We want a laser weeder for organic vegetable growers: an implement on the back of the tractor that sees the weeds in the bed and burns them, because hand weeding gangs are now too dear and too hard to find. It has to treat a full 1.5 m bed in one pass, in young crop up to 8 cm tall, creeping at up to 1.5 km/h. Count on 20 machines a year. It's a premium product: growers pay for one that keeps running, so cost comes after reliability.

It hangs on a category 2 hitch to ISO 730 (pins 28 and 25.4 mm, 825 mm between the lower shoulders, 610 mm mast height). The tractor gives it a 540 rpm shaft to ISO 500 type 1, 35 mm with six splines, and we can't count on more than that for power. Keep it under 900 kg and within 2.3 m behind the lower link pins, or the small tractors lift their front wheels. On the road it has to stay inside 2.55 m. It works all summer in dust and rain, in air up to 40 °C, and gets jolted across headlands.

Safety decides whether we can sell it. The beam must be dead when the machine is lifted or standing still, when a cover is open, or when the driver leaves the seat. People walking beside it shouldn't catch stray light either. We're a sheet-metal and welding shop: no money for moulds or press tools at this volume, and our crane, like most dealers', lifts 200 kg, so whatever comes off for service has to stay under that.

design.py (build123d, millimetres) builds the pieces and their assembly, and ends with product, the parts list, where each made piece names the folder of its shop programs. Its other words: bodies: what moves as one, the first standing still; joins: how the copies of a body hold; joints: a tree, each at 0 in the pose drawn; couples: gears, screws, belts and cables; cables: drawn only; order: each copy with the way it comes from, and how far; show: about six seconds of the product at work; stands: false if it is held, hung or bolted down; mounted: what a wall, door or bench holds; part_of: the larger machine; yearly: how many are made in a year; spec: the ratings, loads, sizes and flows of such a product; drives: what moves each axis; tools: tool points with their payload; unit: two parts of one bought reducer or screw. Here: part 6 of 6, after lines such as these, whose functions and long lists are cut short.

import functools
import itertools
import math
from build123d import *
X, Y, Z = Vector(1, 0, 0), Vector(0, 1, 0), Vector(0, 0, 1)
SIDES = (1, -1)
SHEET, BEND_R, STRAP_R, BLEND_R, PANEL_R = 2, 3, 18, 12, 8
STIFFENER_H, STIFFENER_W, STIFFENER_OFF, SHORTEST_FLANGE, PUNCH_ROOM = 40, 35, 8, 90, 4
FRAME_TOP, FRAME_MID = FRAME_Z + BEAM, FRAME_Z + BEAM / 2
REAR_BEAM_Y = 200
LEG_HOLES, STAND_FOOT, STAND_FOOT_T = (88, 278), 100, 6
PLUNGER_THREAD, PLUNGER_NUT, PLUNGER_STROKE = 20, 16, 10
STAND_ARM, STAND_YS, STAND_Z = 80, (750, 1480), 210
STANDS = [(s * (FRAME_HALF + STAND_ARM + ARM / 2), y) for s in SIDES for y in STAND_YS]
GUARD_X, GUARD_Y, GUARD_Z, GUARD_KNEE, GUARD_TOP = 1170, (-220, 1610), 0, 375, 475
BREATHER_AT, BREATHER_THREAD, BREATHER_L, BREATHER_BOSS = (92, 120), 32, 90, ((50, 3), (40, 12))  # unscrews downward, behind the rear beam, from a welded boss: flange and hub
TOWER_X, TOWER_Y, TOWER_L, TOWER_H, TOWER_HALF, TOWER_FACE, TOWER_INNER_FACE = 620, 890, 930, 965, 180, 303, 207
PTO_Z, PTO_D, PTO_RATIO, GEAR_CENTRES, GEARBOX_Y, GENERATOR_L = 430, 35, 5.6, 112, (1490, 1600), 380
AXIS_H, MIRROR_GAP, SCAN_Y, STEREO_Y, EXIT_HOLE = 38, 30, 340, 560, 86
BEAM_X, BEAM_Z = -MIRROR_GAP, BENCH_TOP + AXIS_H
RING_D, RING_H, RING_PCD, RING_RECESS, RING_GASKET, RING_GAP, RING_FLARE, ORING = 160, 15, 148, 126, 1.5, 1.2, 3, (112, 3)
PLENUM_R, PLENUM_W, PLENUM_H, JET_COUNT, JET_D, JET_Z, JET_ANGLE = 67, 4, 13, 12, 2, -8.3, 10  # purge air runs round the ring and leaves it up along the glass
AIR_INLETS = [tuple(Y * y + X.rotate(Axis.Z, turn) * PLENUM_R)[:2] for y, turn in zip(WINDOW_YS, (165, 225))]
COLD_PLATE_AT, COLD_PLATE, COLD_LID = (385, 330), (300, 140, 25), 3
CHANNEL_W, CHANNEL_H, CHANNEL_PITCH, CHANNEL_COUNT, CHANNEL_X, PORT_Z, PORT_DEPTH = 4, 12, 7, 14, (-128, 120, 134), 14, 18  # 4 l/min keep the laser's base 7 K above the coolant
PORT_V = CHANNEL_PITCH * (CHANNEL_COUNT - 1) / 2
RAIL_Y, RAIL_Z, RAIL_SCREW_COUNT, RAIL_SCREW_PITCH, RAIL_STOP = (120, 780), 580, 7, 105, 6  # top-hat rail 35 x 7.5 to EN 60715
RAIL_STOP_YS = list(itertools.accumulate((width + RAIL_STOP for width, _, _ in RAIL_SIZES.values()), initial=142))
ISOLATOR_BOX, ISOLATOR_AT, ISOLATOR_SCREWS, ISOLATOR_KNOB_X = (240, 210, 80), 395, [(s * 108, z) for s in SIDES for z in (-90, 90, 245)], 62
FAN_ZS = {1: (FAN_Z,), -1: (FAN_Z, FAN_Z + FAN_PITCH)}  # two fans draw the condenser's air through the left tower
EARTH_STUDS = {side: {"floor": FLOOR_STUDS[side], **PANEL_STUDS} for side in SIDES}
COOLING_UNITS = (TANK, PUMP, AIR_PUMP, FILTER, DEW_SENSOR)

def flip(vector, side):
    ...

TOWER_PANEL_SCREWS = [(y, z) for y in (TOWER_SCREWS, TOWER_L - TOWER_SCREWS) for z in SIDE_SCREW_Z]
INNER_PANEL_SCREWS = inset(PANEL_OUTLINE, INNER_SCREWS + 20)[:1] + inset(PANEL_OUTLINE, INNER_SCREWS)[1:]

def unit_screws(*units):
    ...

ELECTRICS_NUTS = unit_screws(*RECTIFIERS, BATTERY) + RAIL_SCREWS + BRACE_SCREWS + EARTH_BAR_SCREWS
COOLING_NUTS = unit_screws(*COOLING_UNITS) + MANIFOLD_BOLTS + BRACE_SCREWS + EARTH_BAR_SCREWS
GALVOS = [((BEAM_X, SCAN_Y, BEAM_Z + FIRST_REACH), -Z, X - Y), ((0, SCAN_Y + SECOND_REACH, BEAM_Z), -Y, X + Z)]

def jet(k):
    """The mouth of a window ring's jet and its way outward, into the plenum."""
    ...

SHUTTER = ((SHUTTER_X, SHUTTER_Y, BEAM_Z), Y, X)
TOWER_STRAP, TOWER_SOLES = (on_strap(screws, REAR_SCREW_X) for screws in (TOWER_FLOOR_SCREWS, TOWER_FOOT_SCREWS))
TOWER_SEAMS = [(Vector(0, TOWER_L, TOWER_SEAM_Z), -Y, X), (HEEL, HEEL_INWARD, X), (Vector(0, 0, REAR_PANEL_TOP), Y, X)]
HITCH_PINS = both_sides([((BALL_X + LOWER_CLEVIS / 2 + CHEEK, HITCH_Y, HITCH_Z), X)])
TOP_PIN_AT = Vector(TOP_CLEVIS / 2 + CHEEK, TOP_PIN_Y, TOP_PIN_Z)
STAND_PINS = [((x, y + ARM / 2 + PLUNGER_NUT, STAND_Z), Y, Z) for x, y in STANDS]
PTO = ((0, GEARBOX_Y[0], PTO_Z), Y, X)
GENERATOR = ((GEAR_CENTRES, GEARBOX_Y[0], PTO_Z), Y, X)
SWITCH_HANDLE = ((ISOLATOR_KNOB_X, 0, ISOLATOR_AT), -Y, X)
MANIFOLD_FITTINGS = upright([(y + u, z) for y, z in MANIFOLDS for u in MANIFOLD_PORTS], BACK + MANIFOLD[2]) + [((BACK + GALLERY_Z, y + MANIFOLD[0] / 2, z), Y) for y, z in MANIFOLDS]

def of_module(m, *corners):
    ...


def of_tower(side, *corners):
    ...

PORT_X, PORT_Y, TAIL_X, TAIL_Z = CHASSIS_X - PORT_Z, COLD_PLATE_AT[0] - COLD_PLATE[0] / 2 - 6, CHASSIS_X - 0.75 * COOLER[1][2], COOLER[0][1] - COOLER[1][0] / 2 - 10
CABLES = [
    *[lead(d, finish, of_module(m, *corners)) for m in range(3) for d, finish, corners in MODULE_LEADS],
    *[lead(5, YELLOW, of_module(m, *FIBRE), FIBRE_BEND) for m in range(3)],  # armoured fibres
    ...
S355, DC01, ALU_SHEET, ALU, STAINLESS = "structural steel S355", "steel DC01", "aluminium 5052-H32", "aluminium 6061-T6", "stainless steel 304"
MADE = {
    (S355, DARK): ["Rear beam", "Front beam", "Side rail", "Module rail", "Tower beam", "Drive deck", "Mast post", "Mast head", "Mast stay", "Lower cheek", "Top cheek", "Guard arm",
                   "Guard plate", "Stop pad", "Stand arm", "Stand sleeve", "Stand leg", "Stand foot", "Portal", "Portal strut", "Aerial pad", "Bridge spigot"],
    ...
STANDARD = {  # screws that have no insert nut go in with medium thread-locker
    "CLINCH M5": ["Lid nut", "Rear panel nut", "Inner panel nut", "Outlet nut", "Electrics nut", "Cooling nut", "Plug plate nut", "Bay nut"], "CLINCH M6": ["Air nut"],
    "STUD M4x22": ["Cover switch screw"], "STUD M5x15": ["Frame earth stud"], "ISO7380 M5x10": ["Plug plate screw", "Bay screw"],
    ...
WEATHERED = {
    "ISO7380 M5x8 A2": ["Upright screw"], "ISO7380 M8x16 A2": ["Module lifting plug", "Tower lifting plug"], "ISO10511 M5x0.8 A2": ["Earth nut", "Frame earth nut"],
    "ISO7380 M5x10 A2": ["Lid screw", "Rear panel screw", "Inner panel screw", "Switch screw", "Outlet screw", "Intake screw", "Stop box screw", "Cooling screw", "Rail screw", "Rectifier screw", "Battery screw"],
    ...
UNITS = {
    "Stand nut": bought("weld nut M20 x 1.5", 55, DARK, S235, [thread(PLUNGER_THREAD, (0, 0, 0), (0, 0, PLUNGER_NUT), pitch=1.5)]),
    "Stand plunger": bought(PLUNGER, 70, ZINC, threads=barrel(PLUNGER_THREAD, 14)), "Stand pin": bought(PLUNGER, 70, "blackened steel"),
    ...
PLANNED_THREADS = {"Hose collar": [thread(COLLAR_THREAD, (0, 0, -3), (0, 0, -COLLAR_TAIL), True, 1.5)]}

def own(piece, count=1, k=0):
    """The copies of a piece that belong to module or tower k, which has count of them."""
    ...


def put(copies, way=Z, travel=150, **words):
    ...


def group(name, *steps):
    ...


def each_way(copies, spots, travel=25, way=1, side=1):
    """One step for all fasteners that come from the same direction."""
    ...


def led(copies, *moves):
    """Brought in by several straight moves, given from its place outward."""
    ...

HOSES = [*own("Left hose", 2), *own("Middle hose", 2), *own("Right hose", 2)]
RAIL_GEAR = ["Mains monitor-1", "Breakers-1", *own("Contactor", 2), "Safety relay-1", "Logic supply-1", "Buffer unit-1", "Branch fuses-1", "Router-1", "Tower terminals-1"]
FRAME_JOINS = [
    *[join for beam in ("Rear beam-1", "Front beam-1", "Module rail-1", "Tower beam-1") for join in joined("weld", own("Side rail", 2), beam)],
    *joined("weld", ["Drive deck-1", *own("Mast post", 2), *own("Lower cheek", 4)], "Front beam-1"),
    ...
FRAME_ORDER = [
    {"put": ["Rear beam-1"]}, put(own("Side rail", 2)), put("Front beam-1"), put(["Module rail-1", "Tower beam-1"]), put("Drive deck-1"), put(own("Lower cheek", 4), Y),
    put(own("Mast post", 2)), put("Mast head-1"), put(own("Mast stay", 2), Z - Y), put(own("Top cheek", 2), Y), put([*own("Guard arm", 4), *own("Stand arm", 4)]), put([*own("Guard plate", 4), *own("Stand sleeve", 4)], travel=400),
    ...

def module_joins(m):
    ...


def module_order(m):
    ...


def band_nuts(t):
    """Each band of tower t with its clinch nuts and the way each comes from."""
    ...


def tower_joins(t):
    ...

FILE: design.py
def tower_order(t):
    hand, s, some = ("Right", "Left")[t], SIDES[t], lambda piece, count: own(piece, count, t)
    out, only = X * s, lambda side, *steps: steps if side == s else ()
    earthed = {name: [put(some(piece, 4)[k], flip(way, s) * towards, 20) for piece, towards in (("Earth stud", -1), ("Earth lug", 1), ("Earth nut", 1))] for k, (name, (_, way, _)) in enumerate(EARTH_STUDS[s].items())}
    earth_bar = put(some("Earth bar", 1), out, 20), put(some("Earth bar screw", 2), out, 20)
    nuts = lambda inner: each_way(*zip(*[(n, (None, w)) for band, n, w in band_nuts(t) if ("inner" in band) == inner]), travel=8)
    strips = [put(name, way, 20) for name, (_, way, _) in zip(some("Tower seam strip", 3), TOWER_SEAMS)]
    bands = [group(f"{hand} outer band", {"put": [f"{hand} lower band-1"]}, put(f"{hand} upper band-1", Z, 30), *nuts(False), put(f"{hand} tower land frame-1", -out, 180)), put(f"@{hand} outer band", out, 80),
             put(some("Tower lifting bar", 2), -out, 2 * TOWER_HALF + 20), group(f"{hand} inner band", {"put": [f"{hand} inner band-1"]}, *nuts(True)), put(f"@{hand} inner band", -out, 80)]
    fan, louvre = (("Filter fan", "Filter louvre"), ("Condenser fan", "Exhaust louvre"))[t]
    fans = [step for k in range(len(FAN_ZS[s])) for step in (put(own(fan, 1, k), -Y, 40), put(own(louvre, 1, k), Y, 30), put(own("Fan screw", 4, t + k), Y, 40))]
    tower = group(
        f"{hand} tower", {"put": [f"{hand} tower floor-1"]}, *strips[:2], put(some("Tower foot", 2), -Z, 30),
        *fans, *earthed["floor"],
        *only(1, put("Cab socket-1", Y, 30), put("Fitting nut-1", -Y, 25), put(own("Small gland", 2), -Z, 30), put(own("Small gland nut", 2), Z, 20), put("Travel sensor-1", -Z, 30), put("Travel sensor nut-1", Z, 20),
              group("electrics", {"put": ["Electrics plate-1"]}, put(own("Electrics nut", len(ELECTRICS_NUTS)), -X, 10), put("Back plate rib-1", -X, 20), put([*own("Rectifier", 3), "Battery-1"], X, 60),
                    put(own("Rectifier screw", 6) + own("Battery screw", 4), X, 20), *earth_bar,
                    put("DIN rail-1", X, 20), put(own("Rail screw", RAIL_SCREW_COUNT), X, 20), put(RAIL_GEAR, X, 60), put(own("Rail clamp", len(RAIL_STOP_YS)), X, 130)), put("@electrics", Z, 900)),
        *only(-1, put("Chiller-1", -X, 400), put(own("Chiller screw", 4), Z, 25)),
        *only(-1, group("cooling", {"put": ["Cooling plate-1"]}, put(own("Cooling nut", len(COOLING_NUTS)), X, 10), put("Back plate rib-2", X, 20), put(["Tank-1", "Pump-1", "Air pump-1", "Filter-1", "Dew point sensor-1", *own("Manifold", 2)], -X, 60),
                        put(own("Cooling screw", len(unit_screws(*COOLING_UNITS))) + own("Manifold screw", 4), -X, 40), *earth_bar, *each_way(own("Manifold fitting", 8), MANIFOLD_FITTINGS, 15, side=-1)), put("@cooling", Z, 900)),
        put(some("Back plate screw", 2), Z, 20), put(some("Height sensor", 1), -Z, 30), put(some("Sensor nut", 1), Z, 20),
        put(some("Plate brace", 2), out, 400), put(some("Brace head screw", 2), out, 20), put(some("Brace foot screw", 2), Z, 25),
        *bands, *each_way(some("Tower strap screw", len(TOWER_STRAP)), TOWER_STRAP, way=-1), put(some("Tower foot screw", 4) + some("Tower pilot", 2), -Z, 35),
        group(f"{hand} rear panel", {"put": [f"{hand} rear panel-1"]}, strips[2], *earthed["rear"], *only(-1, put("Intake filter-1", -Y, 30), put(own("Intake screw", 4), Y, 20), put("Condenser gasket-1", Y, 20)),
              *only(1, put("Main switch-1", Y, 30), put(own("Switch screw", len(ISOLATOR_SCREWS)), -Y, 20), put(["Switch plate-1", "Switch handle-1"], -Y, 40))),
        put(f"@{hand} rear panel", -Y, 100), put(some("Rear panel screw", 6), -Y, 20),
        *only(1, group("right hood", {"put": ["Right tower hood-1"]}, put("Emission beacon-1", Z, 30), put("Beacon nut-1", -Z, 20))), put(("@right hood", "Left tower hood-1")[t], Z, 300),
        put(some("Tower lifting plug", 4), Z, 25),
        group(f"{hand} inner panel", {"put": [f"{hand} inner panel-1"]}, *earthed["inner"],
              *only(1, put(own("Outlet nut", 4), out, 10), put(["Cable gland-1", *own("Small gland", 2, 1), "Filter louvre-2"], -out, 30), put(["Gland nut-1", *own("Small gland nut", 2, 1)], out, 20), put(own("Outlet screw", 4), -out, 40))),
        put(f"@{hand} inner panel", -out, 30), put(some("Inner panel screw", len(INNER_PANEL_SCREWS)), -out, 20),
        *only(-1, put("Side filter-1", -out, 30), put(own("Side filter screw", 4), -out, 40)))
    return [tower, put(f"@{hand} tower", Z, 1000), put(some("Tower washer", 4), -Z, 120), put(some("Tower bolt", 4), -Z, 120), led(some("Cable bush", 1), out * 330, Y * 250 - Z * 250, out * 300),
            group(f"{hand} stiffener", {"put": [f"{hand} tower stiffener-1"]}, put(some("Upright nut", 2), -out, 10)),
            group(f"{hand} side panel", {"put": some("Tower panel", 1)}, put(some("Tower panel spacer", len(TOWER_PANEL_SCREWS)), -out, 10), *earthed["side"],
                  put(f"@{hand} stiffener", -out, 20), put(some("Upright screw", 2), out, 20), put(some("Tower gasket", 1), -out, 20)),
            put(f"@{hand} side panel", out, STIFFENER_H + SHEET), put(some("Tower panel screw", len(TOWER_PANEL_SCREWS)), out, 25)]


LAST_STEPS = [
    put(own("Module washer", 12), -Z, 120), put(own("Module bolt", 12), -Z, 120), put(own("Breather", 3), -Z, BREATHER_L + 40), put(own("Tube insert", 3) + own("Cable insert", 3), Z, 30),
    put(HOSES, in_place="threaded"), put(own("Hose clamp", 12), in_place="opened"),  # the hoses are drawn over their lines and bent onto the spigots
    led("Bridge lid-1", -Z * 20, Y * 200, Z * 600), put(own("Lid screw", 4), -Z, 20),
    put(own("Stop box", 2), Z, 100), put(own("Stop box screw", 4), Z, 100), put([*own("Stop button", 2), "Key switch-1", "Emission lamp-1"], Z, 30),
    *[step for k, (name, s) in enumerate((("Right guard-1", 1), ("Left guard-1", -1))) for step in (put(name, X * s, 150), put(own("Guard screw", 8, k), X * s, 20))],
    put("Lower link pin-1", X, 135), put("Lower link pin-2", -X, 135), put("Top link pin-1", X, 120), put(own("Linch pin", 3), Z, 50),
]
HANDS = ("left", "middle", "right")
MIRRORS = [(f"{HANDS[m]} {name.lower()}", 2 * m + g + 1, f"{name}-{m + 1}", of_module(m, at)[0], way) for m in range(3) for g, (name, (at, way, _)) in enumerate(zip(("First mirror", "Second mirror"), GALVOS))]
SHUTTERS = [(f"{HANDS[m]} shutter", m + 1, of_module(m, SHUTTER[0])[0]) for m in range(3)]
LINK_PINS = [("right link pin", "Lower link pin-1", HITCH_PINS[0][0]), ("left link pin", "Lower link pin-2", HITCH_PINS[1][0]), ("top link pin", "Top link pin-1", TOP_PIN_AT)]


def joint(kind, name, at, axis, **words):
    return {"name": name, "type": kind, "on": "frame", "moves": name, "at": list(at), "axis": list(axis), **words}


hinge, slide = functools.partial(joint, "hinge"), functools.partial(joint, "slide")


def aimed(along, across, turns):
    angles = [a * (-1) ** m for m in range(3) for a in (along, across)]
    return {"move": {**{name: angle for (name, *_), angle in zip(MIRRORS, angles)}, "power take-off": 360 * turns}, "seconds": 0.6}


def passage(medium, bar, bore, *mouths):
    """A way through the middle module; the other two are alike."""
    return {"of": medium, "bar": bar, "bore": bore, **dict(zip(("in", "out"), map(list, of_module(1, *mouths))))}


product = {
    "name": "Tractor-mounted laser weeder, three modules",
    "yearly": 20,
    "pieces": {
        **{name: {"folder": name.lower().replace(" ", "_"), "material": material, "finish": finish, **({"threads": PLANNED_THREADS[name]} if name in PLANNED_THREADS else {})}
           for (material, finish), names in MADE.items() for name in names},
        **{name: {"bought": standard} for standard, names in STANDARD.items() for name in names},
        **{name: {"bought": standard, "material": STAINLESS, "finish": "stainless steel"} for standard, names in WEATHERED.items() for name in names},
        **UNITS,
    },
    "bodies": {
        "frame": ["Rear beam-1"],
        "power take-off": ["PTO shaft-1"], "generator rotor": ["Generator rotor-1"], "switch handle": ["Switch handle-1"],
        **{name: [f"Galvo rotor-{n}", f"Mirror holder-{n}", f"Holder screw-{n}", glass] for name, n, glass, _, _ in MIRRORS},
        **{name: [f"Shutter rotor-{n}", f"Shutter blade-{n}", f"Shutter mirror-{n}", f"Blade nut-{n}"] for name, n, _ in SHUTTERS},
        **{f"stand {n}": [f"Stand leg-{n}", f"Stand foot-{n}"] for n in range(1, 5)}, **{f"plunger {n}": [f"Stand pin-{n}"] for n in range(1, 5)},
        **{name: [pin, f"Linch pin-{n}"] for n, (name, pin, _) in enumerate(LINK_PINS, 1)},
    },
    "joins": [*FRAME_JOINS, *[join for m in range(3) for join in module_joins(m)], *tower_joins(0), *tower_joins(1)],
    "joints": [
        *[hinge(name, at, way, range=[-20, 20]) for name, _, _, at, way in MIRRORS],  # the motors' travel; the board's comparators let the laser fire only within 8.3 and 10.3 degrees
        *[hinge(name, at, Y, range=[0, 45]) for name, _, at in SHUTTERS],
        hinge("power take-off", PTO[0], Y), hinge("generator rotor", GENERATOR[0], Y),  # turned by the tractor, through its guarded shaft
        *[slide(f"plunger {n}", at, Y, range=[0, PLUNGER_STROKE]) for n, (at, *_) in enumerate(STAND_PINS, 1)],
        *[slide(f"stand {n}", (*at, STAND_Z), -Z, range=[0, LEG_HOLES[1] - LEG_HOLES[0]], comes_out=True, after={f"plunger {n}": PLUNGER_STROKE}, holds_by=[f"Stand pin-{n}", f"Stand leg-{n}"])
          for n, at in enumerate(STANDS, 1)],
        hinge("switch handle", of_tower(1, SWITCH_HANDLE[0])[0], Y, range=[-90, 0], holds_by=["Switch plate-1", "Switch handle-1"]),
        *[hinge(name, at, X, slack=True) for name, _, at in LINK_PINS],  # they also pull out once their linch pins are drawn
    ],
    "couples": [{"follows": "generator rotor", "drive": "power take-off", "ratio": -PTO_RATIO, "between": ["Generator rotor-1", "PTO shaft-1"], "unit": True}],
    "drives": [
        *[{"joint": name, "by": [f"Galvo case-{n}", f"Galvo rotor-{n}"], "rated": 0.16, "peak": 0.5, "speed": 6000, "brake": False} for name, n, *_ in MIRRORS],
        *[{"joint": name, "by": [f"Shutter solenoid-{n}", f"Shutter rotor-{n}"], "rated": 0.02, "peak": 0.04, "speed": 2000, "brake": False} for name, n, _ in SHUTTERS],
    ],
    "tools": [{"on": f"Second mirror-{m + 1}", "at": list(of_module(m, (0, SCAN_Y, BEAM_Z))[0]), "payload_kg": 0} for m in range(3)],
    "cables": CABLES,
    "order": [*FRAME_ORDER, *tower_order(0), *tower_order(1), *[step for m in range(3) for step in (module_order(m), put(f"@module {m + 1}", Z, 700))], *LAST_STEPS],
    "show": [
        {"light": True, "seconds": 0.4}, {"move": {name: 45 for name, *_ in SHUTTERS}, "seconds": 0.4},
        *[aimed(along, across, k + 1) for k, (along, across) in enumerate(((8, -10), (-8, 6), (4, 10), (-6, -10), (8, 3), (0, 0)))],
        {"move": {name: 0 for name, *_ in SHUTTERS}, "seconds": 0.4},
    ],
    "stands": False,
    "mounted": own("Lower cheek", 4),  # the top link holds the top cheeks too; the lift and the travel are the tractor's joints and aren't listed
    "part_of": "tractor",
    "spec": {
        "grams": 680000,  # an estimate
        "size": [2 * GUARD_X, None, None], "volts": 230, "watts": 6630,
        "mates": [[name, "G1/4"] for name in own("Manifold", 2)],
        "loads": [{"on": "Rear beam-1", "newtons": 2000, "way": [0, 0, -1], "at": [0, REAR_BEAM_Y, FRAME_TOP]}],  # its share of the modules, jolted at 3 g
        "flows": [passage("water", 2, CHANNEL_W, *[(PORT_X, PORT_Y - 10, COLD_PLATE_AT[1] + s * PORT_V) for s in (-1, 1)]),
                  passage("air", 0.1, JET_D, (*AIR_INLETS[0], 20), jet(0)[0] + jet(0)[1] + Vector(0, SCAN_Y, -RING_GAP))],
    },
}
